**Kick-off: omnidirectional transport AGV with lifting table, 1.5 t**

Our customer builds aircraft structures and moves its assembly fixtures between stations by overhead crane. Jobs wait for the crane, and the aisles are too tight for a tractor. They want a driverless carrier that moves in any direction, drives under a fixture, lifts it, carries it and sets it down. They will take 40 a year, and their own fitters will look after them.

- **Load:** 1,500 kg lifted and carried, with its centre of mass up to 100 mm off centre.
- **Fixtures (given):** underside 570 mm above the floor, with a printed position code in its middle. Four sockets for 26 mm pins, 50 mm deep, at 610 mm across and 440 mm along. While carried, the fixture's feet must clear the floor by 50 mm.
- **Size:** at most 920 mm wide and 1,550 mm long over everything. At most 550 kg empty, so that a small forklift can recover it.
- **Motion:** 35 m/min straight ahead with full load, and up 2% door ramps. A full lift in 20 s. The load stays up if power fails.
- **Duty:** four hours between charges, with 30 laden trips of 100 m and as many empty returns.
- **Place:** dry halls, 5 to 40 °C, with drilling dust and swarf. Floors have dips of up to 4 mm under a single wheel. No rails or wires in the floor.
- **Safety:** people walk in the same aisles. Person detection to ISO 3691-4, and a stop within reach on both long sides.
- **Cost:** about €35,000 works cost each, and at most €20,000 for dedicated tooling in all.

We have our own fabrication, machining, paint, wiring and assembly shops. Outside suppliers cover castings, forgings, mouldings, extrusions, gears, springs, heat treatment, plating and electronics.

**Design reasoning**

**Heights and loads**

The fixture sets the heights. Its underside is at 570 mm, so I drive in with the table top at 474 and the 55 mm pins at 529. The limit switches take up to 4 mm off each end of the 160 mm stroke, so the table reaches 626. The fixture rests on the pins' flanges, 16 mm higher. The suspension gives 7 mm under load and the treads about 2, which leaves 642 − 9 − 570 = 63 mm under its feet. The pins have 5 mm bevels to find the sockets.

I expect about 490 kg empty, so 1,990 kg stand on four wheels: 4.9 kN each. The wheels are 612 mm apart across and 990 along. A load 100 mm off centre in the worst direction adds 1.4 kN to one wheel, so the worst wheel carries 6.3 kN.

**Moving sideways**

Four steered drives would need eight motors. Two steered drives with castors need only four, but the castors swing over at each reversal and push the carrier aside just when the pins must meet the sockets. I take four Mecanum wheels, each with its own motor: four motors, nothing to swivel, and direction comes from the wheel speeds alone. The price is a small, highly loaded tread.

At full load I allow 4% rolling resistance (780 N), the 2% ramp (390 N) and 0.5 m/s² (1,000 N). That is 2.2 kN, or 69 N m a wheel at 127 mm radius. A 750 W servo of 2.39 N m through 60:1 at 90% gives 129 N m. At 3,000 rpm the wheel turns at 50 rpm: 0.254 × π × 50 = 40 m/min. The reducer is rated 260 N m, just above the 258 N m peak.

From the back of the module plate to the centre line there are 306 − 130 = 176 mm. The motor alone is 168 long, so an in-line gearbox doesn't fit. The motor stands upright on a right-angle reducer.

Each 254 mm wheel has eight rollers between two 10 mm S355 plates. As one roller hands over to the next, the load lies 63 mm from the roller's middle, beyond the needle bearing at 53. That bearing then carries 6.3 × 116/106 = 6.9 kN, against 19.5 kN static. The tread is polyurethane, 14 mm thick at the crown. The bearing housing reaches into the hub, so the outer taper bearing lies almost under the load.

**Keeping four wheels on the floor**

A Mecanum carrier loses its direction when one wheel hangs, so each wheel is sprung. The payload adds 3.7 kN a wheel. Springs soft enough for the empty carrier, 96 N/mm a wheel, would sink 38 mm under it, more than the 30 mm below the skirt. With a stiff buffer alone, an empty wheel would lose much of its grip in a 4 mm dip: a rigid body shares that out as 1 mm a wheel, and 1 mm × 700 N/mm is more than half of the 1.2 kN on it. So I use two stages: two coil springs, then after 3 mm a 700 N/mm polyurethane buffer. Empty, a wheel can drop 5 mm and still press down. The travel ends 13 mm up, at 9 kN a wheel.

The module slides on two 25 mm rods. Milled yokes set the rods' pitch, and their clearance holes take up the welded frame's error, so the frame needs no boring here.

**Lifting off centre**

A scissor table with 500 mm arms that starts 150 mm high needs 15.7 kN × 3.2 = 50 kN sideways, and its arms cross the middle, where a camera must hang to read the fixture's code. Screw jacks push straight up. Four would take the off-centre moment themselves, but the cost aim speaks against two more jacks and their shafts. I take two on the centre line, with four 35 mm columns for the moment.

One 1 kW servo drives both jacks through 5:1 bevel gears and 7:1 worms. It gives 3.18 × 35 × 0.72 × 0.30 × 2π/0.007 = 21.6 kN, at 10 mm/s. Needed are 15.7, and about 3 more for friction in the columns' bushes when the load is off centre. At 30% efficiency the screws lock themselves.

A load 100 mm to one side puts 1,470 N m on the columns, or 368 each: 114 MPa in a column's 32 mm spigot, its weakest section. The two liners of a bush are 98 mm apart and take 3.8 kN each, 3.6 MPa. In a sideways stop I estimate up to 800 N m at the spigot, or 249 MPa before the notch at its shoulder, and 1,120 N m at a bush flange that should stay shut to 1,400. The spigot's fatigue must be worked out, and both need a test.

**Frame, skin and tooling**

At 40 a year a cast frame would use up the tooling money. The frame is laser-cut S355, tapped and welded. Only the lift's bearers are faced afterwards, all in one set-up. Walls and covers are laser-cut and bent steel. Moulds pay only for the 1,280 treads and 160 scanner pockets. Decks, module plates and hubs are aluminium to hold the mass down.

Closed bulkheads keep wheel dirt out of the middle bay, though it isn't sealed. Windows in the floor's ends let air to the reducers.

**Power, eyes and wiring**

The trips take (780 + 190) N × 3 km = 0.8 kWh at the floor, about 1.3 with losses and lifting, and the controls 150 W × 4 h = 0.6. A bought 51.2 V, 60 Ah battery holds 3.07. The wheels' servo drives sit on the wheel-bay roofs, which spread their heat. A lidar navigates without marks in the floor. Two corner scanners, four low scanners and a contact edge on each side watch for people. The low scanners look 14° upward, so 1 m out their plane has risen 250 mm and meets a standing person's legs.

Most power cables run on the right, most signals on the left. The camera's 5 mm cable rolls in a loop of 40 mm radius as the table moves.

**Building and servicing it**

The frame is welded and painted first. Wheel modules slide in from the sides; rods and springs drop in from above. The whole lift is built on its base plate and lowered in. Decks, table, covers and bumpers follow, and the battery goes in last, through a hatch in the right wall. A second hatch reaches fuses and contactors at any table height. For a wheel change, the rails, corner bar and cover come off, then one M12 bolt, and a puller draws the wheel off its taper.

**Against the brief**

- **Payload:** missed. Drives and lift have the force for 1,500 kg, but it overloads the treads. With new wheels it needs a load test, off centre too.
- **Fixture:** met going in, with 41 mm over the pins, and the pins match the sockets. Under the feet there are about 63 mm with a centred load. A load 100 mm to one side bends the columns and leans the body, which takes several millimetres off the low side: (0.008 + 0.007) rad × 420 mm = 6 at the nearest feet. With 6 mm flanges the 47 left would miss the 50 mm, so the flanges are 16 mm thick. That gives 57 there and 50 at feet 860 mm out, both to be tested. The 50 leaves nothing for a dip, so the customer must say where the feet stand, and the flanges may have to grow.
- **Size:** met with these wheels, 830 × 1,390 mm over the bumpers against 920 × 1,550.
- **Mass:** to be weighed. My budget was 430 kg, but 365 kg of sprung body and four wheel modules of about 31 kg make 490. That is over my budget and 60 kg under the limit, before the wheels grow. Forks don't fit under the skirt, so a forklift must lift it by hooks in the side walls' holes, which needs a trial.
- **Speed and ramp:** met by calculation, 40 m/min against 35, and 69 of 129 N m on the ramp.
- **Lift:** met, 15 s of the 20 allowed. The screws and a power-off brake hold the load.
- **Duty:** to be tested.
- **Dips:** met, 5 mm of drop for dips of 4.
- **Place:** no rails or wires in the floor, met; heat and dust to be tested.
- **ISO 3691-4:** missed. The tilted fields pass over a person lying down, whom only the contact edges find, and the edges are open at the corners. It needs a level field before it works among people: low scanners set level, low enough to meet a body on the floor, and in wider, shallower pockets, since these would hide anyone lying close to a long side. The edges must close round the corners.
- **Stops:** two buttons on each long side, in reach when empty. Under a fixture with feet 860 mm out they lie 470 mm in and only 335 mm up, so it needs stops that can be reached beside the load.
- **Cost:** not costed. Both the €35,000 and the €20,000 for tooling, with a die for the bumper rails, need quotes. The welded frame, the single lift motor and the two kinds of mould serve it.

The treads worry me most. I estimate 7 MPa at the crown and 10.6 where one roller hands over to the next, and continuous duty allows 4 to 5. The wheels must be redesigned to bring both within that, as larger rollers have only 5 mm of room to the hub; their size is to be worked out, and so is whether they fit under the table and within the 90 mm of width and 60 kg that the limits leave. They need a trial at proof load. They mustn't stand under load for long, so the controller must set the fixture down before the carrier parks. The lift has no hand crank, and releasing the wheel brakes needs the 24 V supply. Someone caught couldn't be freed with a dead battery, so it needs a crank, a hand release on the lift brake and a socket for outside 24 V. Where the crank grips is to be worked out, as both ends of the shaft line stop 12 mm short of a servo drive.

Not yet in the model that follows:

- **Holding up release:** scanners and their pockets, edges, stops beside the load, wheels, crank, brake release and 24 V socket.

design.py (build123d, millimetres) builds the pieces and their assembly, and ends with product, the parts list, where each made piece names the folder of its shop programs. Its other words: bodies: what moves as one, the first standing still; joins: how the copies of a body hold; joints: a tree, each at 0 in the pose drawn; stops: copies that meet at the end of a range; couples: gears, screws, belts and cables; rolls: how it runs on the floor; springs: their two ends; cables: drawn only; order: each copy with the way it comes from, and how far; show: about six seconds of the product at work; along: threaded on before the wire is fixed; bends: pressed aside as the other moves; carries: the load of its use; yearly: how many are made in a year; spec: the ratings, loads, sizes and flows of such a product; drives: what moves each axis; tools: tool points with their payload. Part 1 of 5:

FILE: design.py
"""Omnidirectional 1.5 t carrier: four sprung Mecanum wheels and a table on two screw jacks.

The front is toward -y, the screen door toward +x (the carrier's own left).
"""

import math

from build123d import *


# ---------------------------------------------------------------- shell
BODY_L, BODY_W = 1340, 780
SKIRT, RIM = 30, 400  # lower and upper edge above the floor
SHELL_T, RIM_W, RETURN_W = 3, 30, 20  # sheet, flange under the decks, flange round the corners
HALF_L, HALF_W = BODY_L / 2, BODY_W / 2
INNER_L, INNER_W = HALF_L - SHELL_T, HALF_W - SHELL_T
SEAM = 1.5  # gap round a cover
COVER_T, COVER_FOOT, COVER_TOP, COVER_R = 2, 56, 267, 50  # the covers come off above the bumpers
COVER_END, COVER_SIDE = 188, 328  # where the openings begin, from the middle of each wall
COVER_END_SCREWS = [(252, 258), (197, 203), (197, 61)]
COVER_SIDE_SCREWS = [(632, 258), (377, 258), (336, 203), (336, 61)]
SEAT_T, SEAT_LAP, SEAT_LIP, SEAT_LUG = 4, 10, 6, 9  # strip behind each opening
SLOT_W, SLOT_LONG, SLOT_SHORT, SLOT_WEB = 15, 115, 50, 20
SLOT_LOW, SLOT_PITCH, SLOT_ROWS = 74, 37, 5
NOTCH, GUARD_FOOT, LIDAR_NOTCH, LIDAR_FOOT = 112, 352, 118, 322
GUARD_SCREW, GUARD_SCREW_Z = 102, (361, 386)
TAB_W, TAB_H = 32, 40  # behind the guards
EYE_Y, EYE_Z, EYE_D = 403, 355, 12  # holes for lifting hooks
MARK_Z, MARK_L, SPARE_HOLE, SPARE_D = 62, 13, (266, 331), 5  # in the front wall: the centre-line mark, and a hole beside the lidar
RAIL_H, RAIL_T, RAIL_BACK, RAIL_MOUTH, RAIL_BARB, RAIL_LIP = 25, 9, 3.5, 16, 0.8, 2
EDGE_OUT, EDGE_D, EDGE_LEAD, LEAD_HOLE = 25, 22, 75, 7  # how far the bumper stands out, its bulb, where its lead enters
RAIL_Z, END_EDGE_L = SKIRT + RAIL_H / 2, BODY_W + 36
END_RAIL_L = BODY_W + 2 * RAIL_T  # flush with the side rails, so that a side edge does all its travel before metal meets a wall
END_RAIL_SCREWS, SIDE_RAIL_SCREWS = (-150, 0, 150), (-290, -145, 0, 145, 290)
TIE_T, TIE_BEND_R, TIE_X, TIE_Y, TIE_SCREW = 8, 18, 207, 347, 40  # a steel bar behind the rails, round each wheel opening
BLOCK_L, BLOCK_W, BLOCK_H, BLOCK_X = 30, 20, 15, 222  # on which its ends lie

# ---------------------------------------------------------------- decks and hoods
DECK_T, DECK_X, DECK_Y, DECK_SEAM = 2, 378, 664, 208
DECK_END_Y, DECK_END_X = 656, (-250, 0, 250)  # screws
DECK_SIDE_X, DECK_SIDE_Y = 368, (190, 226, 540)
CAMERA_HOLE, KEYHOLE_X, KEYHOLE_W = 112, -92, 30
COLUMN_SLOT, BELLOWS_SLOT, SPARE_SLOT_X = 50, 104, 90
CANOPY_TOP, CANOPY_T, CANOPY_W, CANOPY_IN, CANOPY_OUT = 470, 3, 762, 369, 667
DRIVER_NOTCH, NOTCH_BEVEL = 12, 40
RISER_IN, RISER_STEP, RISER_OUT, RISER_WIDE, RISER_NARROW = 374, 548, 595, 300, 266
RISER_H = CANOPY_TOP - CANOPY_T - RIM - DECK_T
RISER_HOLE, RISER_HOLE_D = (98, 8), 4

# ---------------------------------------------------------------- fittings in the walls
POCKET_Z, POCKET_Y = 199, -230
BEZEL_W, BEZEL_H, POCKET_T, MOUTH, POCKET_SCREW = 158, 160, 3, 128, (144, 142)
POCKET_FLARE, DRAFT, SCAN_TILT, SCAN_BACK, POCKET_WAY = 18, 2, 14, (0, 15, -71), 18
SCAN_W, SCAN_H, SCAN_D, SCAN_SCREW = 66, 40, 60, 44
STOP_Y, STOP_Z = 493, 335
CUP_FLANGE, CUP_OD, CUP_BORE, CUP_DEEP, CUP_T, CUP_PCD, STOP_HOLE = 94, 68, 62, 39, 3, 80, 22.3
SPEAKER_Z, SPEAKER_W, SPEAKER_T, SPEAKER_SCREW = 330, 92, 18, 60
GRILLE_D, GRILLE_PITCH, GRILLE_HOLE = 72, 5, 3
LAMP_X, LAMP_Z, LAMP_SCREW = -320, 329, 104
METER_Y, METER_Z, METER_SCREW, METER_HOLE = -253, 331, (110, 50), (98, 44)
PILOT_U = 30  # the pilot lead of the charging socket
ISOLATOR_U, ISOLATOR_Z, ISOLATOR_SCREW, ISOLATOR_HOLE = -110, 345, 54, 58  # on the right wall
HATCH_Z, HATCH_OPENING, HATCH_W, HATCH_H, HATCH_SCREW = 150, (268, 186), 300, 196, (286, 140)  # for the battery
FUSE_HATCH_AT, FUSE_OPENING, FUSE_HATCH, FUSE_HATCH_SCREW = (130, 327), (350, 104), (382, 124), (368, 80)  # for the switchgear
LIDAR_X, LIDAR_Y, LIDAR_W, LIDAR_SCREW = 332, -612, 106, 60
LIDAR_Z, LIDAR_SEAT_Y, LIDAR_SEAT_Z = LIDAR_FOOT + SHELL_T, (-640, -574), 311
CORNER_X, CORNER_Y, CORNER_Z, CORNER_SCREW = 330, 615, 365, 36
STAND_W, STAND_BACK, STAND_SCREW_Y, STAND_SCREW = 60, 42, 548, 30

# ---------------------------------------------------------------- screen door
DOOR_Y, DOOR_Z, DOOR_L, DOOR_H, DOOR_T, DOOR_LAP = 81, 227.5, 426, 279, 3, 6
WELL_Y, WELL_Z, WELL_L, WELL_H, WELL_DEEP, WELL_T, SCREEN_TILT = 88, 226, 310, 218, 56, 2, 10
SCREEN_PLATE, SCREEN_SCREW = (302, 206), (286, 176)
HMI_W, HMI_H, HMI_CUT, HMI_V, HMI_DEEP = 214, 158, (198, 142), -10, 39
CLIP_PITCH, CLIP_SCREW_U = 100, 103
BUTTON_U, BUTTON_V = 133, (-52, 0, 54)
HINGE_Y, HINGE_Z, HINGE_OUT, HINGE_H, HINGE_LEAF, HINGE_SCREW = 296, (141, 311), 8, 56, 27, (30, 34)
LATCH_Y, LATCH_Z, LATCH_SCREW, LOCK_DROP, LOCK_HOLE = -98, 226, (-15, 50), 38, 20

# ---------------------------------------------------------------- frame
PLATE_T, SHELF_T, SHELF_TOP = 5, 6, 300
FLOOR_TOP, SHELF_UNDER = SKIRT + PLATE_T, SHELF_TOP - SHELF_T
BULKHEAD_Y, MEMBER_X, FLOOR_END_X = 341, 280, 230
BLOCK_Y = BULKHEAD_Y + PLATE_T + BLOCK_L / 2
WINDOW_L, WINDOW_LOW, WINDOW_HIGH = 340, 55, 350
HAND_HOLE_AT, HAND_HOLE = (255, 110), (110, 100)
WAY_D, WAY_BORE = 36, 30  # cable holes and the grommets in them
MEMBER_WAYS = [(385, 352), (STOP_Y, STOP_Z)]
SHELF_WAY = (145, 600)
FACING = 1  # what the mill takes off a seat once the welding is done
WELD_ROOM = 5  # between the weldment, which is true to 3, and what is lowered into it
BEARER_T, BEARER_H, BEARER_END_H, BEARER_TOP, BEARER_Y = 20, 55, 42, 247, (207, 324)
BEARER_BELLY, PAD_L, PAD_GAP, PAD_H, PAD_STOCK = 260, 510, 24, 4, 3  # lengths of its deep middle, its raised seat and the gaps in that; what the seat stands proud, and what is milled off it

# ---------------------------------------------------------------- Mecanum wheel
WHEEL_D, WHEEL_X, WHEEL_Y = 254, 306, 495
ROLLERS, ROLLER_ANGLE, ROLLER_D, ROLLER_END_D, ROLLER_L, TREAD_BEVEL = 8, 45, 56, 37, 136, 2.5  # the next roller takes over 63.4 from the middle
ROLLER_R = (WHEEL_D - ROLLER_D) / 2  # from the axle to a roller's axis
CORE_D, CORE_END_D = 28, 26
NEEDLE_BORE, NEEDLE_OD, NEEDLE_L = 15, 21, 22  # HK1522: 19.5 kN static, four times the wheel load
ROLLER_SEAL_T, SEAL_SUNK, THRUST_T, END_PLAY = 3, 0.5, 2, 0.3
SIDE_T, SIDE_BEND_R, SIDE_DISC_D, TOOTH_HALF, TOOTH_BACK, RELIEF_D = 10, 24, 148, 25, (-29, 4), 12
TAB_R, TAB_DROP, TAB_NOSE = 16, 9, 2.5  # the tab's round end lies inboard of its eye, 5 clear of the ground, and beyond it, to span the brake's die
TAB_SEAT_D, TAB_STOCK = 27, 0.8  # its spot face
TAB_IN = ROLLER_L / 2 + THRUST_T + END_PLAY  # along the roller
TAB_OUT, EYE_BORE, ROLLER_THREAD = TAB_IN - TAB_STOCK + SIDE_T, 9, 18
SHAFT_PILOT = 4  # how far a roller's shaft reaches into each tab
SHAFT_END = TAB_IN + SHAFT_PILOT
HUB_D, HUB_L, HUB_PILOT, HUB_PILOT_L, HUB_HOLLOW, HUB_PCD = 132, 124, 100, 5, 94, 116
HUB_WEB, HUB_FACE, HUB_RECESS = 11, 57.5, 84
HUB_TAPER, HUB_DRAW = 1 / 10, 1.5  # of its seat's diameter; room at both ends for the bolt to draw it on
HUB_DOWEL_D, HUB_DOWEL_L, HUB_DOWEL_HOLE = 6, 20, 6.1
HUB_CAP_D, HUB_CAP_T = 54, 10
FIT, GROUND, SLIP = 0.03, 0.04, 0.06  # what comes off a shaft: in a ground or bought bore, in a reamed one, in a turned one
TIGHT, PIN_TIGHT = 0.05, 0.02  # how much smaller the seat of a pressed bearing cup is, and that of a dowel
CONE_TIGHT = 0.02  # how much larger a spindle's seats are than the bearing cones, which turn under the load (k6)
COLUMN_SHRINK = 0.08  # how much larger a column is than the flange that is shrunk on it
END_THREAD, ROD_THREAD = 24, 12  # depths of the M12 and M6 threads in shaft ends

# ---------------------------------------------------------------- wheel module, measured along the axle from the wheel's middle
SEAT_D, COLLAR_D, STUB_D = 40, 50, 25
TAPER_OD, TAPER_T, TAPER_CUP = 68, 19, 14.5  # 32008
SEAL_OD, SEAL_T, LOCK_NUT_T = 72, 8, 9  # seal 50 x 72 x 8, nut KM8
LOCK_WASHER_T, LOCK_TAB_W, LOCK_SLOT = 1.25, 6, (6, 3, 24, 2.75)  # MB8, DIN 5406; the slot for its tongue, given as a keyway
SEAL_LEAD_D, SEAL_LEAD_L = 46.4, 4  # the cone that opens its lips, DIN 3760
OUTER_CUP, INNER_CUP, STUB_ROOT, STUB_END = -23, -95, -127, -180
NUT_THREAD_END = INNER_CUP - TAPER_T + 2.5  # the thread runs on under the inner cone
COLLAR_END, SPINDLE_END = HUB_WEB - HUB_DRAW, HUB_FACE - HUB_DRAW
WHEEL_KEY, STUB_KEY, LINK_KEY = (10, 8, 36, 6), (8, 7, 40, 4), (6, 6, 14, 3.5)  # DIN 6885: width, height, length, depth in the shaft
WHEEL_KEY_AT, STUB_KEY_AT, LOCK_SLOT_AT = 33, -154, -120
HOUSING_D, HOUSING_NOSE_D, HOUSING_END, HOUSING_RIM_D, HOUSING_RIM_T, HOUSING_BORE, PRESS = 88, 82, 8, 96, 6, 61, 0.09
MODULE_BACK, MODULE_T, MODULE_W = -130, 50, 244
MODULE_LOW, MODULE_EAR, TOWER_W, HORNS_W, CRADLE_W = -66, 71, 116, 92, 68
REDUCER_PCD, REDUCER_INPUT, MOTOR_FACE, REDUCER_RATIO = 115, -113, 88, 60
MOTOR_W, MOTOR_PILOT, MOTOR_PCD, MOTOR_SHAFT, MOTOR_FLANGE = 80, 70, 90, 19, 10  # 80 mm servo flange
WHEEL_MOTOR_L, LIFT_MOTOR_L = 168, 188
ROD_D, ROD_PITCH, BUSH_OD, BUSH_L = 25, 196, 28, 25
YOKE_W, YOKE_T, YOKE_SOCKET, YOKE_SCREWS = 50, 15, 11, (-60, -27, 27, 60)
ROD_X, ROD_TOP = WHEEL_X + MODULE_BACK + MODULE_T / 2, SHELF_TOP + YOKE_SOCKET
ROD_L = ROD_TOP - (FLOOR_TOP + YOKE_T - YOKE_SOCKET) - 2  # short of the lower socket's floor, for the weldment's tolerance
# Two stages. Empty, each wheel floats on its coil springs (2 x 48 N/mm) and can drop into a dip. The payload closes the gap to the
# buffer (700 N/mm) and sinks the body 7; the horns meet the shelf at 9 kN a wheel, with 17 left under the skirt.
DROOP, BUMP, BUFFER_GAP = 5, 13, 3
BUFFER_D, BUFFER_H, BUFFER_STUD, REBOUND_D = 40, 40, 10, 46
REBOUND_T = WHEEL_D / 2 + MODULE_LOW - DROOP - FLOOR_TOP - YOKE_T
MODULE_TOP, CRADLE_FLOOR = (SHELF_UNDER - WHEEL_D / 2 - room for room in (BUMP, BUFFER_H + BUFFER_GAP))
SPRING_OD, SPRING_WIRE, SPRING_COILS, SPRING_SEAT_T, SPRING_HOLE = 40, 6, 7, 2, 45
SPRING_L = SHELF_TOP - WHEEL_D / 2 - MODULE_EAR - 2 * SPRING_SEAT_T
SPRING_FREE = SPRING_L + 9.3  # under the 365 kg of the empty body

# ---------------------------------------------------------------- table
TABLE_TOP, TABLE_W, TABLE_L, TABLE_T = 592, 765, 715, 15
TABLE_UNDER = TABLE_TOP - TABLE_T
TABLE_SEAT, SEAT_RIM = TABLE_UNDER + FACING, 2  # spot faces for the six flanges, all in one plane
STROKE, LOWER = 160, TABLE_TOP - CANOPY_TOP  # lowered, the table is level with the canopies
RIB_X, RIB_W, RIB_H, RIB_L = (140, 290), 30, 20, 680
BEAM_Y, BEAM_H = 208, 40  # across, from the jacks to the pins
PIN_X, PIN_Y, PIN_D, PIN_H, PIN_FLANGE, PIN_FLANGE_T, PIN_PCD = 305, 220, 26, 55, 92, 16, 66
PIN_PILOT, PIN_PILOT_L = 20, 8
INSERT_W, INSERT_T, INSERT_R, INSERT_SCREW, TABLE_HOLE = 248, 5, 24, 212, 190
SHADE_BORE, SHADE_PCD = 136, 156
SHADE_WALL, SHADE_DEEP, SHADE_FLANGE, SHADE_FLANGE_T, LENS_HOLE, CAMERA_SCREW = 3, 54, 170, 6, 34, 46
CAMERA_LEAD = (-65, 0, -40)  # where its cable leaves the plug
LOOP_R, LOOP_Z, ANCHOR_Z = 40, 346, 372  # the cable hangs in a loop, whose middle goes half the table's way, and rises to a clip
P_CLIP_D = 5  # diameter of the cable, pipe or hose that it holds
P_CLIP_W = 12  # width of the steel band
P_CLIP_T = 0.8  # thickness of the band
P_CLIP_LINER = 1.5  # thickness of the rubber under the band
P_CLIP_BEND = 1.5  # inner radius of the upper leg's bend
P_CLIP_HOLE = 5.3  # screw hole
P_CLIP_HX = 11.5  # from the bundle's axis to the screw
P_CLIP_END = 17.5  # from the bundle's axis to the legs' end
P_CLIP_RUN = 3.62  # straight rubber on the lower leg
P_CLIP_ARC = 272  # how far the rubber goes round the loop
P_CLIP_WIDE = 14.4  # width over the rubber
CLIP_LEGS, CLIP_WASHER_T = 2 * P_CLIP_T + 0.2, 1
ANCHOR_Y = 2 * LOOP_R + P_CLIP_D / 2 + P_CLIP_LINER + P_CLIP_T
ANCHOR_W, ANCHOR_FOOT, ANCHOR_SCREW = 40, 24, (22, 16)  # the bracket for that clip
COLUMN_X, COLUMN_Y, COLUMN_D, COLUMN_PCD = 210, 260, 35, 58
JACK_Y, HEAD_PCD, HEAD_BOSS, HEAD_H = 268, 70, 45, 53
SINK_D, SINK_DEEP = 14, 9  # for M8 socket heads

# ---------------------------------------------------------------- lift
BASE_T, BASE_W, BASE_INNER, BASE_OUTER = 12, 524, 196, BULKHEAD_Y - WELD_ROOM
BASE_TOP = BEARER_TOP + BASE_T
ALIGN = 0.6  # play round the jacks, which are lined up on the drive shafts
BASE_SCREW_X, DOWEL_X, DOWEL_D = (-245, -130, 130, 245), 165, 8
FLANGE_D, FLANGE_T, FLANGE_BOSS, FLANGE_L, FLANGE_BORE = 76, 18, 48, 25, 32
COLUMN_PLAY = 0.1  # in its bush; the chrome takes up a fifth
HEAD_FLANGE, HEAD_FLANGE_T, SPIGOT_D, SPIGOT_L, CROSS_PIN_DROP = 90, 15, 30, 38, 24
GUIDE_OD, GUIDE_L, GUIDE_SPIGOT_L, GUIDE_FLANGE, GUIDE_FLANGE_T, GUIDE_PCD, GUIDE_BOLTS = 52, 135, 23, 96, 15, 76, 6
GUIDE_SEAT, GUIDE_TOP = BASE_TOP - FACING, GUIDE_L - GUIDE_SPIGOT_L
LINER_OD, LINER_L, WIPER_OD, WIPER_T = 39, 30, 45, 7  # wrapped bush 35 x 39 x 30, wiper 35 x 45 x 7
STOP_RING_D, STOP_RING_T, COLUMN_CAP_T = 56, 12, 16
COLUMN_FOOT = GUIDE_SEAT - GUIDE_SPIGOT_L - (STROKE - LOWER) - STOP_RING_T
COLUMN_SHOULDER = TABLE_SEAT - FLANGE_L - COLUMN_FOOT
COLUMN_L = COLUMN_SHOULDER + FLANGE_L - 0.5
SCREW_D, SCREW_LEAD, SCREW_L, JACK_RATIO, BEVEL_RATIO = 40, 7, 330, 7, 5  # Tr40 x 7
JACK_PILOT, JACK_BOLTS, JACK_FOOT_T, JACK_NECK, JACK_H = 60, (184, 90), 16, 60, 116
WORM_X, WORM_H, WORM_HALF, LINK_D = 50, 55, 94, 20
BEVEL_HALF, BEVEL_BOLTS, BEVEL_FOOT_T, BEVEL_FACE = 68, (60, 104), 12, 82
SHAFT_GAP, COUPLING_L, COUPLING_SCREW = 4, 44, 26
WORM_END = JACK_Y - WORM_HALF
BEVEL_Y = BEVEL_HALF + SHAFT_GAP - WORM_END  # close to the front jack, which leaves the room under the camera to its cable
LINK_L = WORM_END - BEVEL_Y - BEVEL_HALF - 2 * SHAFT_GAP
FOLD_PITCH, FOLDS, FOLD_D, NECK_D, CUFF = 28, 5, 94, 62, 15
BELLOWS_FOOT, BELLOWS_HEAD = BASE_TOP + JACK_H, TABLE_SEAT - HEAD_H + 5  # the folds lie between the two cuffs
BELLOWS_L = BELLOWS_HEAD - BELLOWS_FOOT
LIMIT_X, LIMIT_Z, LIMIT_HOLE, LIMIT_SCREW = -166, (51, 220), 12.5, (24, 40)  # they see a column cap across 2 mm, 3 to 4 mm before each stop
GUARD_HALF, GUARD_LIP, GUARD_NOSE, GUARD_START, GUARD_END, GUARD_FOOT_X, GUARD_EDGE = 26, 32, 46, 66, 204, 38, 8  # nose and foot begin from the gearbox's middle

# ---------------------------------------------------------------- electrics
BATTERY_L, BATTERY_W, BATTERY_H, BATTERY_PLAY = 420, 260, 180, 1
BATTERY_X, BATTERY_Z = BATTERY_L / 2 - MEMBER_X - PLATE_T, 58  # it slides out to the right, over the bumper
TRAY_T, STRAP_W, STRAP_PITCH, STRAP_SCREW_Y = 2, 40, 260, 150
SLIDE_L, SLIDE_W, SLIDE_T, SLIDE_Y, SLIDE_SCREW, SLIDE_SUNK = 390, 30, 4, 100, 300, 0.5
FENCE_L, FENCE_H, FLARE_AT, FLARE_H, FLARE_L, FLARE_ANGLE = 310, 70, 168, 42, 38, 20  # the battery's side guides
CHOCK_W, CHOCK_H, CHOCK_SCREW = 200, 60, (19, 140)
PANEL_X, PANEL_L, PANEL_TOP, PANEL_T, PANEL_FLANGE = 165, 370, 385, 2, 36
PANEL_SCREW_Y, PANEL_SCREW_OUT, PANEL_WAYS = (-160, 66, 160), 22, [(-130, 242), (130, 242)]
DIN_Z, DIN_L, DIN_SCREW = 325, 350, 338  # rail 35 x 7.5, EN 60715
BOARD_Y, BOARD_Z, BOARD_L, BOARD_W, BOARD_T, BOARD_SCREW, STANDOFF = -30, 140, 160, 100, 1.6, (150, 90), 10
BOARD_PLUGS = {  # where each header stands, and how many pins it has
    "supply": (-58, 38, 2), "drives": (-37, 38, 6), "gyro": (-14, 38, 4), "computer": (15, 38, 4), "screen": (38, 38, 4), "meter": (59, 38, 4),
    "low limit": (-56, -38, 3), "high limit": (-36, -38, 3), "relay": (-14, -38, 4), "field": (30, -38, 8)}
GYRO_Y, GYRO_Z, GYRO_SCREW = 115, 140, 50
KEY_SWITCH_AT, KEY_NOTCH = (155, 195), (3.2, 12.95)  # a 22.3 hole with its notch, IEC 60947-5-1
KEY_SELECTOR_SWITCH_BEZEL = 30  # bezel diameter
KEY_SELECTOR_SWITCH_RIM = 9  # bezel height above the panel
KEY_SELECTOR_SWITCH_FACE = 19  # diameter of the turning part in the bezel
KEY_SELECTOR_SWITCH_TALL = 42  # highest point above the panel
KEY_SELECTOR_SWITCH_DRAWN = 45
KEY_SELECTOR_SWITCH_PANEL = 2  # panel thickness that the nut is drawn for
KEY_SELECTOR_SWITCH_BLOCKS = 2  # contact blocks, side by side
KEY_SELECTOR_SWITCH_DEPTH = 45  # depth behind the panel's front, without wires
EAR_T = 4  # the screw lugs of the bought units
DRIVE_X, DRIVE_Y, DRIVE_SCREW, LIFT_DRIVE = 85, 408, 138, (-110, 145)
COMPUTER_Y, COMPUTER_SCREW = 595, 180
JUNCTION_X, JUNCTION_Y, JUNCTION_SCREW = 250, 500, 190
POWER_TOP, POWER_END = 255, 85  # the switchgear stands on a ledge in the right bay, above the battery's way out
POWER_X = -335
FUSE_AT, CONTACTORS_AT, BUSBAR_AT, RESISTOR_AT = (POWER_X, 30), [(POWER_X, -68), (POWER_X, -153)], (POWER_X - 14, -268), (-301, 30)
FUSE_SCREW, CONTACTOR_SCREW, BUSBAR_SCREW, RESISTOR_SCREW = 90, 68, 124, 70
PRECHARGE_AT, CHARGE_RELAY_AT, RELAY_SCREW = (-302, -240), (-336, 152), 78
EARTH_AT, EARTH_W, EARTH_T, EARTH_BEND_R = (0, 360), 15, 2, 6  # the earth strap hangs through the floor's rear window
EARTH_EYE, EARTH_HANG, EARTH_TAIL = 7, 16, 64  # from its screw: to its near end, to where it hangs down, to its far end

UP = (Align.CENTER, Align.CENTER, Align.MIN)
DOWN = (Align.CENTER, Align.CENTER, Align.MAX)
PITCH = {3: 0.5, 4: 0.7, 5: 0.8, 6: 1, 8: 1.25, 10: 1.5, 12: 1.75}
CLEAR = {3: 3.4, 4: 4.5, 5: 5.5, 6: 6.6, 8: 9, 10: 11, 12: 13.5}
CORE = {3: 2.5, 4: 3.3, 5: 4.2, 6: 5, 8: 6.8, 10: 8.5, 12: 10.2}
WELD_NUTS = {4: (9, 3.5, 6), 5: (10, 4, 7), 6: (11, 5, 8)}  # DIN 929: across flats, height, hole in the sheet
NUT_HOLE = {size: sizes[2] for size, sizes in WELD_NUTS.items()}
SIGNS = [(1, -1), (-1, -1), (1, 1), (-1, 1)]  # front left, front right, rear left, rear right


# ================================================================ features that many pieces share
def grid(across, along, x=0, y=0):
    """The corners of a rectangle about x, y."""
    return [(x + i * across / 2, y + j * along / 2) for i, j in SIGNS]


def pair(across, x=0, y=0):
    return [(x - across / 2, y), (x + across / 2, y)]


def ring(pcd, count=4, start=0, x=0, y=0):
    turns = [math.radians(start + 360 * k / count) for k in range(count)]
    return [(x + pcd / 2 * math.cos(a), y + pcd / 2 * math.sin(a)) for a in turns]


def corners(x, y):
    return grid(2 * x, 2 * y)


def near(shapes, *points):
    """Of these vertices or edges, the one nearest each point."""
    return [min(shapes, key=lambda s: (s.center() - Vector(p)).length) for p in points]


def holes(points, d):
    """Round holes in the open sketch."""
    with Locations(*points):
        Circle(d / 2, mode=Mode.SUBTRACT)


def window(at, width, height, radius):
    """A rounded opening in the open sketch."""
    with Locations(at):
        RectangleRounded(width, height, radius, mode=Mode.SUBTRACT)


def bores(plane, points, d, depth):
    """Plain holes from a plane down into the open part."""
    with Locations(*[plane.location * Pos(*p) for p in points]):
        Cylinder(d / 2, depth, align=DOWN, mode=Mode.SUBTRACT)


def tapped(plane, points, size, depth):
    """Blind threads, drilled two pitches deeper."""
    bores(plane, points, size, depth)
    bores(plane, points, CORE[size], depth + 2 * PITCH[size])


def countersunk(plane, points, size, depth):
    """Clearance holes for ISO 10642 heads."""
    bores(plane, points, CLEAR[size], depth)
    with Locations(*[plane.location * Pos(*p) for p in points]):
        Cone(size / 2, 1.12 * size, 0.62 * size, align=DOWN, mode=Mode.SUBTRACT)


def outline(points, plane=Plane.XY):
    """A closed polygon as a sketch that faces along its plane's normal."""
    area = sum(a[0] * b[1] - b[0] * a[1] for a, b in zip(points, [*points[1:], points[0]]))
    with BuildSketch(plane) as sketch:
        Polygon(*(points if area > 0 else points[::-1]), align=None)
    return sketch.sketch


def half_section(points):
    """Radii and heights, to revolve about z."""
    return outline(points, Plane.XZ)


def bent_section(line, thickness, plane=Plane.XY, radius=None):
    """Sheet that lies to the left of a line, with an inner radius at each bend (one thickness, as a rule)."""
    radius, line = radius or thickness, [Vector(p) for p in line]
    ways = [(b - a).normalized() for a, b in zip(line, line[1:])]
    lefts = [Vector(-w.Y, w.X) for w in (ways[0], *ways, ways[-1])]
    other = [p + (m + n) * (thickness / (1 + m.dot(n))) for p, m, n in zip(line, lefts, lefts[1:])]
    with BuildSketch(plane) as sketch:
        Polygon(*[(p.X, p.Y) for p in line + other[::-1]], align=None)
        for a, b, p, q in zip(ways, ways[1:], line[1:], other[1:]):
            inner, outer = (q, p) if a.cross(b).Z > 0 else (p, q)
            fillet(near(sketch.vertices(), inner), radius)
            fillet(near(sketch.vertices(), outer), radius + thickness)
    return sketch.sketch


def key_seat(key, shaft_d, at):
    """The plane of a keyway's floor, on the +y side of a shaft along z."""
    return Plane((0, shaft_d / 2 - key[3], at), x_dir=(0, 0, 1), z_dir=(0, 1, 0))


def key_shape(key, plane=Plane.XY):
    with BuildSketch(plane) as sketch:
        SlotOverall(key[2], key[0])
    return sketch.sketch


def keyway_top(d, key):
    return d / 2 + key[1] - key[3] + 0.3


def keyed_bore(d, key, plane):
    """A bore with its keyway toward +y, DIN 6885."""
    with BuildSketch(plane) as sketch:
        Circle(d / 2)
        Rectangle(key[0], keyway_top(d, key), align=(Align.CENTER, Align.MIN))
    return sketch.sketch


def washer_of(outer, bore, thickness):
    with BuildPart() as washer:
        Cylinder(outer / 2, thickness, align=UP)
        Cylinder(bore / 2, thickness, align=UP, mode=Mode.SUBTRACT)
    return washer.part


def level(z):
    return Plane.XY.offset(z)


def underside(z):
    return Plane((0, 0, z), x_dir=(1, 0, 0), z_dir=(0, 0, -1))


def across_wall(u):
    """The section plane of a wall at u: its x points inward, its y up."""
    return Plane((u, 0, 0), x_dir=(0, 0, -1), z_dir=(1, 0, 0))


def plan_of_wall(height):
    """The plan of a wall at a height: its x runs along the wall, its y inward."""
    return Plane((0, height, 0), x_dir=(1, 0, 0), z_dir=(0, 1, 0))


# ================================================================ frame
ROD_HOLES = [(side * ROD_X, WHEEL_Y + k * ROD_PITCH / 2) for side in (1, -1) for k in (-1, 1)]
YOKE_HOLES = [(side * ROD_X, WHEEL_Y + y) for side in (1, -1) for y in YOKE_SCREWS]
SLIDE_HOLES = grid(SLIDE_SCREW, 2 * SLIDE_Y)
CHARGE_RELAY_HOLES = pair(RELAY_SCREW, *CHARGE_RELAY_AT)
STRAP_HOLES = grid(STRAP_PITCH, 2 * STRAP_SCREW_Y)
POWER_ROW = [(FUSE_AT, FUSE_SCREW), *[(at, CONTACTOR_SCREW) for at in CONTACTORS_AT], (BUSBAR_AT, BUSBAR_SCREW), (RESISTOR_AT, RESISTOR_SCREW), (PRECHARGE_AT, RELAY_SCREW)]
POWER_HOLES = [(x, y + k * pitch / 2) for (x, y), pitch in POWER_ROW for k in (-1, 1)]
CHOCK_HOLES = [(BATTERY_X - BATTERY_L / 2 - CHOCK_SCREW[0], k * CHOCK_SCREW[1] / 2) for k in (-1, 1)]
LIMIT_HOLES = [(LIMIT_X + LIMIT_SCREW[0], -COLUMN_Y + k * LIMIT_SCREW[1] / 2) for k in (-1, 1)]
PANEL_HOLES = [(PANEL_X + PANEL_T + PANEL_SCREW_OUT, y) for y in PANEL_SCREW_Y]
BASE_HOLES = [(x, end * y) for end in (-1, 1) for y in BEARER_Y for x in BASE_SCREW_X]
DOWEL_HOLES = [(end * DOWEL_X, end * BEARER_Y[0]) for end in (-1, 1)]


def make_floor():
    """Closed between the bulkheads."""
    with BuildPart() as floor:
        with BuildSketch():
            Rectangle(2 * INNER_W, 2 * (BULKHEAD_Y + PLATE_T))
            Rectangle(2 * FLOOR_END_X, 2 * (HALF_L - TIE_T - 1))
            Rectangle(2 * (TIE_X - 1), 2 * INNER_L)
            holes([(x, end * y) for x, y in YOKE_HOLES for end in (-1, 1)], 8)
            holes([(BATTERY_X + x, y) for x, y in STRAP_HOLES] + PANEL_HOLES + CHOCK_HOLES + LIMIT_HOLES + CHARGE_RELAY_HOLES + [EARTH_AT], 5)
            for y in (-WHEEL_Y, WHEEL_Y):  # air for the reducers
                window((0, y), 300, 250, 30)
        extrude(amount=PLATE_T)
    return floor.part


def make_bulkhead():
    """Keeps what the wheels throw up out of the middle bay."""
    with BuildPart() as bulkhead:
        with BuildSketch():
            Rectangle(2 * (INNER_W - SEAT_T), SHELF_UNDER - FLOOR_TOP, align=(Align.CENTER, Align.MIN))
        extrude(amount=PLATE_T)
    return bulkhead.part


def make_side_member():
    """Deep between the bulkheads; its arms lie on the shelves and fall away under the corner sensors."""
    drop = HALF_L - NOTCH
    half = [(BULKHEAD_Y, FLOOR_TOP), (BULKHEAD_Y, SHELF_TOP), (INNER_L, SHELF_TOP), (INNER_L, LIDAR_FOOT), (drop - 4, LIDAR_FOOT), (drop - 30, RIM)]
    with BuildPart() as member:
        with BuildSketch():
            add(outline(half + [(-y, z) for y, z in half[::-1]]))
            window((0, (WINDOW_LOW + WINDOW_HIGH) / 2), WINDOW_L, WINDOW_HIGH - WINDOW_LOW, 30)
            for at in pair(2 * HAND_HOLE_AT[0], y=HAND_HOLE_AT[1]):
                window(at, *HAND_HOLE, 30)
            holes([(end * y, z) for y, z in MEMBER_WAYS for end in (-1, 1)], WAY_D)
        extrude(amount=PLATE_T)
    return member.part


def make_shelf():
    """The roof of a wheel bay: buffers and yokes bear on it, and it spreads the drives' heat. Rods and springs go in through it."""
    motor_x = WHEEL_X + MODULE_BACK + REDUCER_INPUT
    with BuildPart() as shelf:
        with BuildSketch() as plan:
            with Locations((0, BULKHEAD_Y)):
                Rectangle(2 * INNER_W, INNER_L - BULKHEAD_Y, align=(Align.CENTER, Align.MIN))
            chamfer(plan.vertices().group_by(Axis.Y)[-1], 4)
            for at in pair(2 * motor_x, y=WHEEL_Y):
                window(at, MOTOR_W + 8, MOTOR_W + 8, 8)
            holes(ROD_HOLES, SPRING_HOLE)
            holes(YOKE_HOLES + pair(2 * ROD_X, y=WHEEL_Y), 8)
            holes(pair(2 * SHELF_WAY[0], y=SHELF_WAY[1]), WAY_D)
            holes(pair(COMPUTER_SCREW, y=COMPUTER_Y), 4)
            for side in (-1, 1):
                holes(pair(DRIVE_SCREW, side * DRIVE_X, DRIVE_Y) + [(side * JUNCTION_X, JUNCTION_Y + k * JUNCTION_SCREW / 2) for k in (-1, 1)], 4)
                holes(pair(STAND_SCREW, side * CORNER_X, STAND_SCREW_Y), 5)
        extrude(amount=SHELF_T)
    return shelf.part


def make_switchgear_ledge():
    with BuildPart() as ledge:
        with BuildSketch():
            with Locations((-INNER_W, -BULKHEAD_Y)):
                Rectangle(INNER_W - MEMBER_X - PLATE_T, BULKHEAD_Y + POWER_END, align=Align.MIN)
            window((-INNER_W, -BULKHEAD_Y), 2 * SEAT_T + 4, 48, 1)  # round a cover's seat
            holes(POWER_HOLES, 5)
        extrude(amount=-PLATE_T)
    return ledge.part


def bearer_plate(stock=0):
    """Deepest under the jack. Its seat is raised and stops short of the side members, so that a cutter can face it in the welded frame."""
    half = [(PAD_L / 2, stock), (PAD_L / 2, -PAD_H), (MEMBER_X, -PAD_H), (MEMBER_X, -BEARER_END_H), (BEARER_BELLY / 2, -BEARER_H)]
    with BuildPart() as bearer:
        with BuildSketch(Plane.XZ) as side:
            add(outline(half + [(-x, z) for x, z in half[::-1]]))
            fillet(near(side.vertices(), *pair(PAD_L, y=-PAD_H)), PAD_H - 1)
            for at in pair(JACK_BOLTS[0]):  # room for the tips of the jack's screws
                window(at, PAD_GAP, 2 * PAD_H + 2, PAD_H - 2)
        extrude(amount=BEARER_T / 2, both=True)
        bores(Plane.XY, pair(JACK_BOLTS[0]), CLEAR[6], BEARER_H)  # screws hold it on two posts while it is faced
    return bearer.part


def make_lift_bearer():
    with BuildPart() as bearer:
        add(bearer_plate())
        tapped(Plane.XY, [(x, 0) for x in BASE_SCREW_X], 8, 18)
        bores(Plane.XY, [(DOWEL_X, 0)], DOWEL_D - PIN_TIGHT, 13)
    return bearer.part


# ================================================================ shell: each wall lies in x and y, its outside at z = 0
END_WALL_NUTS = grid(*POCKET_SCREW, y=POCKET_Z) + [(u, RAIL_Z) for u in END_RAIL_SCREWS] + pair(LAMP_SCREW, LAMP_X, LAMP_Z)  # M4
LEFT_WALL_NUTS = (grid(*POCKET_SCREW, POCKET_Y, POCKET_Z) + [(u, RAIL_Z) for u in SIDE_RAIL_SCREWS] + grid(*METER_SCREW, METER_Y, METER_Z)
                  + [p for u in (-STOP_Y, STOP_Y) for p in ring(CUP_PCD, 4, 45, u, STOP_Z)])
HATCH_HOLES, FUSE_HATCH_HOLES = grid(*HATCH_SCREW, y=HATCH_Z), grid(*FUSE_HATCH_SCREW, *FUSE_HATCH_AT)
RIGHT_WALL_NUTS = LEFT_WALL_NUTS + grid(ISOLATOR_SCREW, ISOLATOR_SCREW, ISOLATOR_U, ISOLATOR_Z) + HATCH_HOLES + FUSE_HATCH_HOLES
WALL_LEAF_NUTS, DOOR_LEAF_NUTS = ([(HINGE_Y + side * HINGE_SCREW[0] / 2, z + k * HINGE_SCREW[1] / 2) for z in HINGE_Z for k in (-1, 1)] for side in (1, -1))  # M5
END_RIM_NUTS = [(u, HALF_L - DECK_END_Y) for u in DECK_END_X]  # M6
SIDE_RIM_NUTS = [(end * y, HALF_W - DECK_SIDE_X) for y in DECK_SIDE_Y for end in (-1, 1)]


def wheel_opening(begin, end, inset=0):
    """The opening for a wheel cover, from begin outward, made smaller by inset."""
    with BuildSketch() as opening:
        with Locations((begin + inset, 0)):
            Rectangle(end - begin - inset, COVER_TOP - inset, align=Align.MIN)
        fillet(near(opening.vertices(), (begin, COVER_TOP)), COVER_R - inset)
    return opening.sketch


def wall_face(half, ends, opening, notches):
    """A wall's flat face. notches: how far in from the corner and down to what height, at -x and at +x."""
    (left, left_foot), (right, right_foot) = notches
    bend = RIM - 2 * SHELL_T
    with BuildSketch() as face:
        Polygon((-ends, SKIRT), (ends, SKIRT), (ends, right_foot), (half - right, right_foot), (half - right, bend),
                (left - half, bend), (left - half, left_foot), (-ends, left_foot), align=None)
        add(wheel_opening(opening, half), mode=Mode.SUBTRACT)
        add(mirror(wheel_opening(opening, half), Plane.YZ, mode=Mode.PRIVATE), mode=Mode.SUBTRACT)
    return face.sketch


def rim_flange(start, end, nuts):
    """The flange that carries the decks."""
    extrude(bent_section([(RIM_W, RIM), (0, RIM), (0, RIM - 3 * SHELL_T)], SHELL_T, across_wall(start)), end - start, dir=(1, 0, 0))
    bores(plan_of_wall(RIM), nuts, NUT_HOLE[6], SHELL_T)


def pocket_opening(u):
    window((u, POCKET_Z), MOUTH + 2 * POCKET_T + 2, MOUTH + 2 * POCKET_T + 2, 2)


def end_wall(front):
    notches = [(NOTCH, GUARD_FOOT), (LIDAR_NOTCH, LIDAR_FOOT) if front else (NOTCH, GUARD_FOOT)]
    with BuildPart() as wall:
        with BuildSketch():
            add(wall_face(HALF_W, HALF_W - 2 * SHELL_T, COVER_END, notches))
            pocket_opening(0)
            holes(END_WALL_NUTS, NUT_HOLE[4])
            holes([(EDGE_LEAD, RAIL_Z), (LAMP_X, LAMP_Z)], LEAD_HOLE)
            if front:
                holes(pair(SPEAKER_SCREW, y=SPEAKER_Z), CLEAR[4])
                holes([(0, SPEAKER_Z + 32)], 10)
                holes([SPARE_HOLE], SPARE_D)
                with Locations((0, MARK_Z)):
                    SlotOverall(MARK_L, SHELL_T, 90, mode=Mode.SUBTRACT)
        extrude(amount=-SHELL_T)
        rim_flange(notches[0][0] - HALF_W, HALF_W - notches[1][0], END_RIM_NUTS)
        for side, (_, foot) in zip((-1, 1), notches):
            corner = [(side * (HALF_W - 3 * SHELL_T), 0), (side * HALF_W, 0), (side * HALF_W, RETURN_W)][::side]
            extrude(bent_section(corner, SHELL_T, plan_of_wall(COVER_TOP)), foot - COVER_TOP, dir=(0, 1, 0))
    return wall.part


def make_front_wall():
    return end_wall(True)


def make_rear_wall():
    return end_wall(False)

def side_wall(left):
    notches = [(NOTCH, LIDAR_FOOT if left else GUARD_FOOT), (NOTCH, GUARD_FOOT)]
    with BuildPart() as wall:
        with BuildSketch():
            add(wall_face(HALF_L, HALF_L - RETURN_W, COVER_SIDE, notches))
            pocket_opening(POCKET_Y)
            holes(pair(2 * STOP_Y, y=STOP_Z), CUP_OD + 1)
            holes(pair(2 * EYE_Y, y=EYE_Z), EYE_D)
            holes(LEFT_WALL_NUTS if left else RIGHT_WALL_NUTS, NUT_HOLE[4])
            holes([(EDGE_LEAD, RAIL_Z)], LEAD_HOLE)
            window((METER_Y, METER_Z), *METER_HOLE, 3)  # the meter's; on the right, the charging socket's
            if left:
                window((DOOR_Y, DOOR_Z), DOOR_L - 2 * DOOR_LAP, DOOR_H - 2 * DOOR_LAP, 4)
                holes(WALL_LEAF_NUTS, NUT_HOLE[5])
                holes([(y, LIDAR_SEAT_Z) for y in LIDAR_SEAT_Y], CLEAR[4])
            else:
                holes([(ISOLATOR_U, ISOLATOR_Z)], ISOLATOR_HOLE)
                window((0, HATCH_Z), *HATCH_OPENING, 3)
                window(FUSE_HATCH_AT, *FUSE_OPENING, 3)
        extrude(amount=-SHELL_T)
        rim_flange(NOTCH - HALF_L, HALF_L - NOTCH, SIDE_RIM_NUTS)
    return wall.part


def make_left_wall():
    return side_wall(True)


def make_right_wall():
    return side_wall(False)


def make_battery_hatch():
    with BuildPart() as hatch:
        with BuildSketch():
            with Locations((0, COVER_FOOT + HATCH_H / 2)):
                RectangleRounded(HATCH_W, HATCH_H, 4)
            holes(HATCH_HOLES, CLEAR[4])
        extrude(amount=COVER_T)
    return hatch.part


def make_fuse_hatch():
    with BuildPart() as hatch:
        with BuildSketch():
            with Locations(FUSE_HATCH_AT):
                RectangleRounded(*FUSE_HATCH, 4)
            holes(FUSE_HATCH_HOLES, CLEAR[4])
        extrude(amount=COVER_T)
    return hatch.part


def cover_seat(begin, end, screws):
    """A strip behind a wheel opening, with a lug for each screw"""
    with BuildPart() as seat:
        with BuildSketch():
            add(wheel_opening(begin, end, -SEAT_LAP))
            add(wheel_opening(begin, end, SEAT_LIP), mode=Mode.SUBTRACT)
            Rectangle(2 * end, 2 * FLOOR_TOP, mode=Mode.SUBTRACT)
            with Locations(*screws):
                Circle(SEAT_LUG)
            holes(screws, 4)
        extrude(amount=SEAT_T / 2, both=True)
    return seat.part


def make_end_seat():
    return cover_seat(COVER_END, INNER_W - 8, COVER_END_SCREWS)


def make_side_seat():
    return cover_seat(COVER_SIDE, INNER_L - 20, COVER_SIDE_SCREWS)


def make_guard_tab():
    with BuildPart() as tab:
        with BuildSketch():
            with Locations((8 - TAB_W / 2, sum(GUARD_SCREW_Z) / 2)):
                RectangleRounded(TAB_W, TAB_H, 2)
            holes([(0, z) for z in GUARD_SCREW_Z], 4)
        extrude(amount=SEAT_T / 2, both=True)
    return tab.part


def vent_slots():
    """Middle, height and length of each slot: rows of two long ones, between them rows of short, long, short."""
    span = 2 * SLOT_LONG + SLOT_WEB
    rows = [[(k * (span - SLOT_LONG) / 2, SLOT_LONG) for k in (-1, 1)],
            [(0, span - 2 * (SLOT_SHORT + SLOT_WEB)), *[(k * (span - SLOT_SHORT) / 2, SLOT_SHORT) for k in (-1, 1)]]]
    return [(WHEEL_Y + u, SLOT_LOW + row * SLOT_PITCH, length) for row in range(SLOT_ROWS) for u, length in rows[row % 2]]


def wheel_cover(hand):
    """Bent round the upright corner through its origin: the plain leg along -x, the slotted one along +y."""
    out = COVER_T - SHELL_T
    end_leg = Plane((-HALF_W, 0, 0), x_dir=(1, 0, 0), z_dir=(0, -1, 0))
    side_leg = Plane((-2 * SHELL_T, HALF_L, 0), x_dir=(0, -1, 0), z_dir=(-1, 0, 0)).offset(-2 * SHELL_T)
    with BuildPart() as cover:
        line = [(COVER_END + SEAM - HALF_W, -out), (out, -out), (out, HALF_L - COVER_SIDE - SEAM)]
        extrude(bent_section(line, COVER_T, level(COVER_FOOT), 3), COVER_TOP - SEAM - COVER_FOOT, dir=(0, 0, 1))
        fillet(near(cover.edges(), (*line[0], COVER_TOP - SEAM + 0.01), (*line[2], COVER_TOP - SEAM + 0.01)), COVER_R - SEAM)
        bores(end_leg, COVER_END_SCREWS, CLEAR[4], 2 * SHELL_T)
        bores(side_leg.offset(2 * SHELL_T), COVER_SIDE_SCREWS, CLEAR[4], 2 * SHELL_T)
        with BuildSketch(side_leg):
            for u, z, length in vent_slots():
                with Locations((u, z)):
                    SlotOverall(length, SLOT_W)
        extrude(amount=2 * SHELL_T, mode=Mode.SUBTRACT)
        if hand < 0:
            mirror(about=Plane.YZ, mode=Mode.REPLACE)
    return cover.part


def make_left_wheel_cover():
    return wheel_cover(1)


def make_right_wheel_cover():
    return wheel_cover(-1)


def make_corner_guard():
    out, leg = COVER_T - SHELL_T, NOTCH - SEAM
    with BuildPart() as guard:
        extrude(bent_section([(-leg, -out), (out, -out), (out, leg)], COVER_T, level(GUARD_FOOT + 1), 3), RIM - GUARD_FOOT - 1, dir=(0, 0, 1))
        bores(Plane.XZ, [(-GUARD_SCREW, z) for z in GUARD_SCREW_Z], CLEAR[4], SHELL_T)
        bores(Plane.YZ, [(GUARD_SCREW, z) for z in GUARD_SCREW_Z], CLEAR[4], SHELL_T)
    return guard.part


def rail_section():
    """A channel whose lips catch the foot of the contact edge: out from the wall, and up."""
    throat = RAIL_MOUTH / 2 + RAIL_BARB
    half = [(0, RAIL_H / 2), (RAIL_T, RAIL_H / 2), (RAIL_T, RAIL_MOUTH / 2), (RAIL_T - RAIL_LIP, RAIL_MOUTH / 2), (RAIL_T - RAIL_LIP, throat), (RAIL_BACK, throat)]
    return half + [(w, -v) for w, v in half[::-1]]


def bumper_rail(length, screws):
    with BuildPart() as rail:
        extrude(outline([(-w, v) for w, v in rail_section()], across_wall(0)), length / 2, both=True)
        countersunk(level(RAIL_BACK), [(u, 0) for u in screws], 4, RAIL_BACK)
        bores(level(RAIL_BACK), [(EDGE_LEAD, 0)], LEAD_HOLE, RAIL_BACK)
    return rail.part


def make_end_rail():
    return bumper_rail(END_RAIL_L, (*END_RAIL_SCREWS, TIE_SCREW - HALF_W, HALF_W - TIE_SCREW))


def make_side_rail():
    return bumper_rail(BODY_L, (*SIDE_RAIL_SCREWS, TIE_SCREW - HALF_L, HALF_L - TIE_SCREW))


def make_rail_corner():
    """Backs two rails where they bridge a wheel opening; each leg is the other's strut. It comes off for a wheel change"""
    with BuildPart() as tie:
        extrude(bent_section([(TIE_X - HALF_W, 0), (0, 0), (0, HALF_L - TIE_Y)], TIE_T, radius=TIE_BEND_R), RAIL_H / 2, both=True)
        bores(Plane.XZ, [(-TIE_SCREW, 0)], 4, TIE_T)
        bores(Plane.YZ, [(TIE_SCREW, 0)], 4, TIE_T)
        countersunk(Plane.XZ, [(BLOCK_X - HALF_W, 0)], 8, TIE_T)
        countersunk(Plane.YZ, [(HALF_L - BLOCK_Y, 0)], 8, TIE_T)
    return tie.part


def make_bumper_block():
    with BuildPart() as lug:
        Box(BLOCK_L, BLOCK_H, BLOCK_W, align=DOWN)
        bores(Plane.XY, [(0, 0)], 8, BLOCK_W)
    return lug.part


# ================================================================ decks and hoods
MID_DECK_HOLES = corners(DECK_SIDE_X, DECK_SIDE_Y[0])
END_DECK_HOLES = [(x, DECK_END_Y) for x in DECK_END_X] + [p for y in DECK_SIDE_Y[1:] for p in pair(2 * DECK_SIDE_X, y=y)]


def make_middle_deck():
    with BuildPart() as deck:
        with BuildSketch():
            RectangleRounded(2 * DECK_X, 2 * DECK_SEAM - SEAM, 3)
            holes(MID_DECK_HOLES, CLEAR[6])
            holes([(0, 0)], CAMERA_HOLE)  # the camera sinks into it
            with Locations((KEYHOLE_X / 2, 0)):
                SlotOverall(-KEYHOLE_X, KEYHOLE_W, mode=Mode.SUBTRACT)
        extrude(amount=DECK_T)
    return deck.part


def end_deck(rear):
    """Slotted from its inner edge, so that it comes off with the table in place. Its corner notches are bevelled, all but the lidar's."""
    inner, slots = DECK_SEAM + SEAM / 2, [(x, COLUMN_SLOT, COLUMN_Y + 30, 15) for x in (-COLUMN_X, COLUMN_X)]
    slots.append((0, BELLOWS_SLOT, JACK_Y + BELLOWS_SLOT / 2, 45))
    if rear:
        slots.append((-SPARE_SLOT_X, COLUMN_SLOT, COLUMN_Y + 25, 15))
    with BuildPart() as deck:
        with BuildSketch() as plan:
            with Locations((0, (inner + DECK_Y) / 2)):
                RectangleRounded(2 * DECK_X, DECK_Y - inner, 3)
            for x, width, end, radius in slots:
                window((x, end - 100), width, 200, radius)
            with Locations(*pair(BODY_W, y=HALF_L)):
                Rectangle(2 * LIDAR_NOTCH, 2 * NOTCH + 4, mode=Mode.SUBTRACT)
            for side in (-1, 1):
                nook = near(plan.vertices(), (side * (HALF_W - LIDAR_NOTCH), HALF_L - NOTCH))
                if rear or side > 0:
                    chamfer(nook, NOTCH_BEVEL)
                else:
                    fillet(nook, 4)
            window((0, (RISER_IN + RISER_OUT) / 2), 2 * RISER_NARROW - 24, RISER_OUT - RISER_IN - 24, 15)
            holes(END_DECK_HOLES, CLEAR[6])
        extrude(amount=DECK_T)
    return deck.part


def make_front_deck():
    return end_deck(False)


def make_rear_deck():
    return end_deck(True)


def make_riser():
    """Set in from the corners, so that the scanners look along the walls."""
    step = RISER_WIDE - RISER_NARROW
    half = [(RISER_WIDE, RISER_IN), (RISER_WIDE, RISER_STEP - step), (RISER_NARROW, RISER_STEP), (RISER_NARROW, RISER_OUT)]
    with BuildPart() as riser:
        extrude(bent_section(half + [(-x, y) for x, y in half[::-1]], DECK_T), RISER_H, dir=(0, 0, 1))
        bores(Plane.XZ.offset(DECK_T - RISER_OUT), [RISER_HOLE], RISER_HOLE_D, DECK_T)
    return riser.part


def make_riser_back():
    with BuildPart() as back:
        Box(2 * (RISER_WIDE - DECK_T), DECK_T, RISER_H, align=(Align.CENTER, Align.MIN, Align.MIN))
    return back.part


def make_canopy():
    """The notches let a driver down to the deck screws."""
    with BuildPart() as canopy:
        with BuildSketch():
            with Locations((0, (CANOPY_IN + CANOPY_OUT) / 2)):
                RectangleRounded(CANOPY_W, CANOPY_OUT - CANOPY_IN, 10)
            with Locations(*[(x, DECK_END_Y + 20) for x in DECK_END_X]):
                SlotCenterToCenter(40, DRIVER_NOTCH, 90, mode=Mode.SUBTRACT)
            with Locations(*pair(2 * DECK_SIDE_X + 40, y=DECK_SIDE_Y[2])):
                SlotCenterToCenter(40, DRIVER_NOTCH, mode=Mode.SUBTRACT)
        extrude(amount=CANOPY_T)
    return canopy.part


# ================================================================ sensor mounts
SCAN_SEAT = Pos(SCAN_BACK) * Rot(-SCAN_TILT, 0, 0)  # the pocket's back wall leans, so that the scanner looks upward: it sees who stands, not who lies on the floor


def pocket_room(grow):
    """The sides flare toward the mouth."""
    with BuildPart() as room:
        for deep in (-POCKET_T, 100):  # floor and roof have the mould's draft
            with BuildSketch(level(-deep)):
                Rectangle(*[MOUTH + 2 * grow - 2 * deep * math.tan(math.radians(lean)) for lean in (POCKET_FLARE, DRAFT)])
        loft()
        split(bisect_by=Plane(SCAN_SEAT).offset(-grow), keep=Keep.TOP)
        fillet(room.edges().filter_by(lambda e: e.center().Z < 0), 1.5 + grow)
    return room.part


def pocket_moulding():
    with BuildPart() as moulding:
        with BuildSketch():
            RectangleRounded(BEZEL_W, BEZEL_H, 6)
            holes(grid(*POCKET_SCREW), CLEAR[4])
        extrude(amount=POCKET_T)
        add(pocket_room(POCKET_T))
        add(pocket_room(0), mode=Mode.SUBTRACT)
    return moulding.part


def make_scanner_pocket():
    """The holes in its leaning back are drilled."""
    with BuildPart() as pocket:
        add(pocket_moulding())
        bores(Plane(SCAN_SEAT), pair(SCAN_SCREW), CLEAR[3], POCKET_T)
        bores(Plane(SCAN_SEAT), [(0, 0)], POCKET_WAY, POCKET_T)
    return pocket.part


def make_stop_cup():
    """Sinks a stop button below the wall's face."""
    with BuildPart() as cup:
        Cylinder(CUP_FLANGE / 2, CUP_T, align=UP)
        Cylinder(CUP_OD / 2, CUP_DEEP + CUP_T, align=DOWN)
        bores(level(CUP_T), [(0, 0)], CUP_BORE, CUP_DEEP + CUP_T)
        chamfer(cup.edges().group_by(Axis.Z)[-1] + cup.edges().group_by(Axis.Z)[0], 1)
        bores(level(-CUP_DEEP), [(0, 0)], STOP_HOLE, CUP_T)
        bores(level(CUP_T), ring(CUP_PCD, 4, 45), CLEAR[4], CUP_T)
    return cup.part


def make_lidar_seat():
    """An angle, screwed to the left wall; its inner edge lies on the side member."""
    out, half = INNER_W - LIDAR_X, LIDAR_W / 2 - 3
    with BuildPart() as seat:
        extrude(bent_section([(out, SHELF_TOP + 2 - LIDAR_Z), (out, 0), (MEMBER_X - 4 - LIDAR_X, 0)], SHELL_T, Plane.XZ), half, both=True)
        bores(Plane.XY, grid(LIDAR_SCREW, LIDAR_SCREW), CLEAR[5], SHELL_T)
        bores(Plane.YZ.offset(out), [(y - LIDAR_Y, LIDAR_SEAT_Z - LIDAR_Z) for y in LIDAR_SEAT_Y], NUT_HOLE[4], SHELL_T)
    return seat.part


def make_corner_stand():
    foot, screw = SHELF_TOP - CORNER_Z + SHELL_T, STAND_SCREW_Y - CORNER_Y
    with BuildPart() as stand:
        extrude(bent_section([(STAND_W / 2, 0), (-STAND_BACK, 0), (-STAND_BACK, foot), (screw - 10, foot)], SHELL_T, Plane.YZ), STAND_W / 2, both=True)
        bores(Plane.XY, pair(CORNER_SCREW), CLEAR[4], SHELL_T)
        bores(level(foot), pair(STAND_SCREW, y=screw), CLEAR[5], SHELL_T)
    return stand.part


# ================================================================ screen door, in the left wall's own axes
SCREEN = Pos(WELL_Y, WELL_Z, -WELL_DEEP) * Rot(-SCREEN_TILT, 0, 0)
WELL_LEAN = WELL_H / 2 * math.tan(math.radians(SCREEN_TILT))
WELL_LINE = [(0, WELL_Z + WELL_H / 2), (WELL_DEEP + WELL_LEAN, WELL_Z + WELL_H / 2), (WELL_DEEP - WELL_LEAN, WELL_Z - WELL_H / 2), (0, WELL_Z - WELL_H / 2)]
BUTTON_HOLES = [(BUTTON_U, v) for v in BUTTON_V]


def make_door():
    with BuildPart() as door:
        with BuildSketch():
            with Locations((DOOR_Y, DOOR_Z)):
                RectangleRounded(DOOR_L, DOOR_H, 4)
            window((WELL_Y, WELL_Z), WELL_L, WELL_H, 2)
            holes(DOOR_LEAF_NUTS, NUT_HOLE[5])
            holes([(LATCH_Y, LATCH_Z + v) for v in LATCH_SCREW], CLEAR[4])
            holes([(LATCH_Y, LATCH_Z - LOCK_DROP)], LOCK_HOLE)
        extrude(amount=DOOR_T)
    return door.part


def make_screen_well():
    with BuildPart() as well:
        extrude(bent_section(WELL_LINE, WELL_T, across_wall(WELL_Y)), WELL_L / 2, both=True)
        with BuildSketch(Plane(SCREEN)):
            with Locations((0, HMI_V)):
                RectangleRounded(HMI_CUT[0] + 28, HMI_CUT[1] + 6, 4)
        extrude(amount=-WELL_T, mode=Mode.SUBTRACT)
        bores(Plane(SCREEN), BUTTON_HOLES, 22, WELL_T)
        bores(Plane(SCREEN), grid(*SCREEN_SCREW), NUT_HOLE[4], WELL_T)
    return well.part


def make_well_cheek():
    with BuildPart() as cheek:
        extrude(outline([(deep and deep + 2 * WELL_T, z + math.copysign(2 * WELL_T, z - WELL_Z)) for deep, z in WELL_LINE], across_wall(0)), WELL_T / 2, both=True)
    return cheek.part


def make_screen_plate():
    with BuildPart() as plate:
        with BuildSketch():
            RectangleRounded(*SCREEN_PLATE, 4)
            window((0, HMI_V), *HMI_CUT, 1)  # the standard cut-out of a 7 inch key panel
            holes(BUTTON_HOLES, 12.5)
            holes(grid(*SCREEN_SCREW), CLEAR[4])
        extrude(amount=WELL_T)
    return plate.part
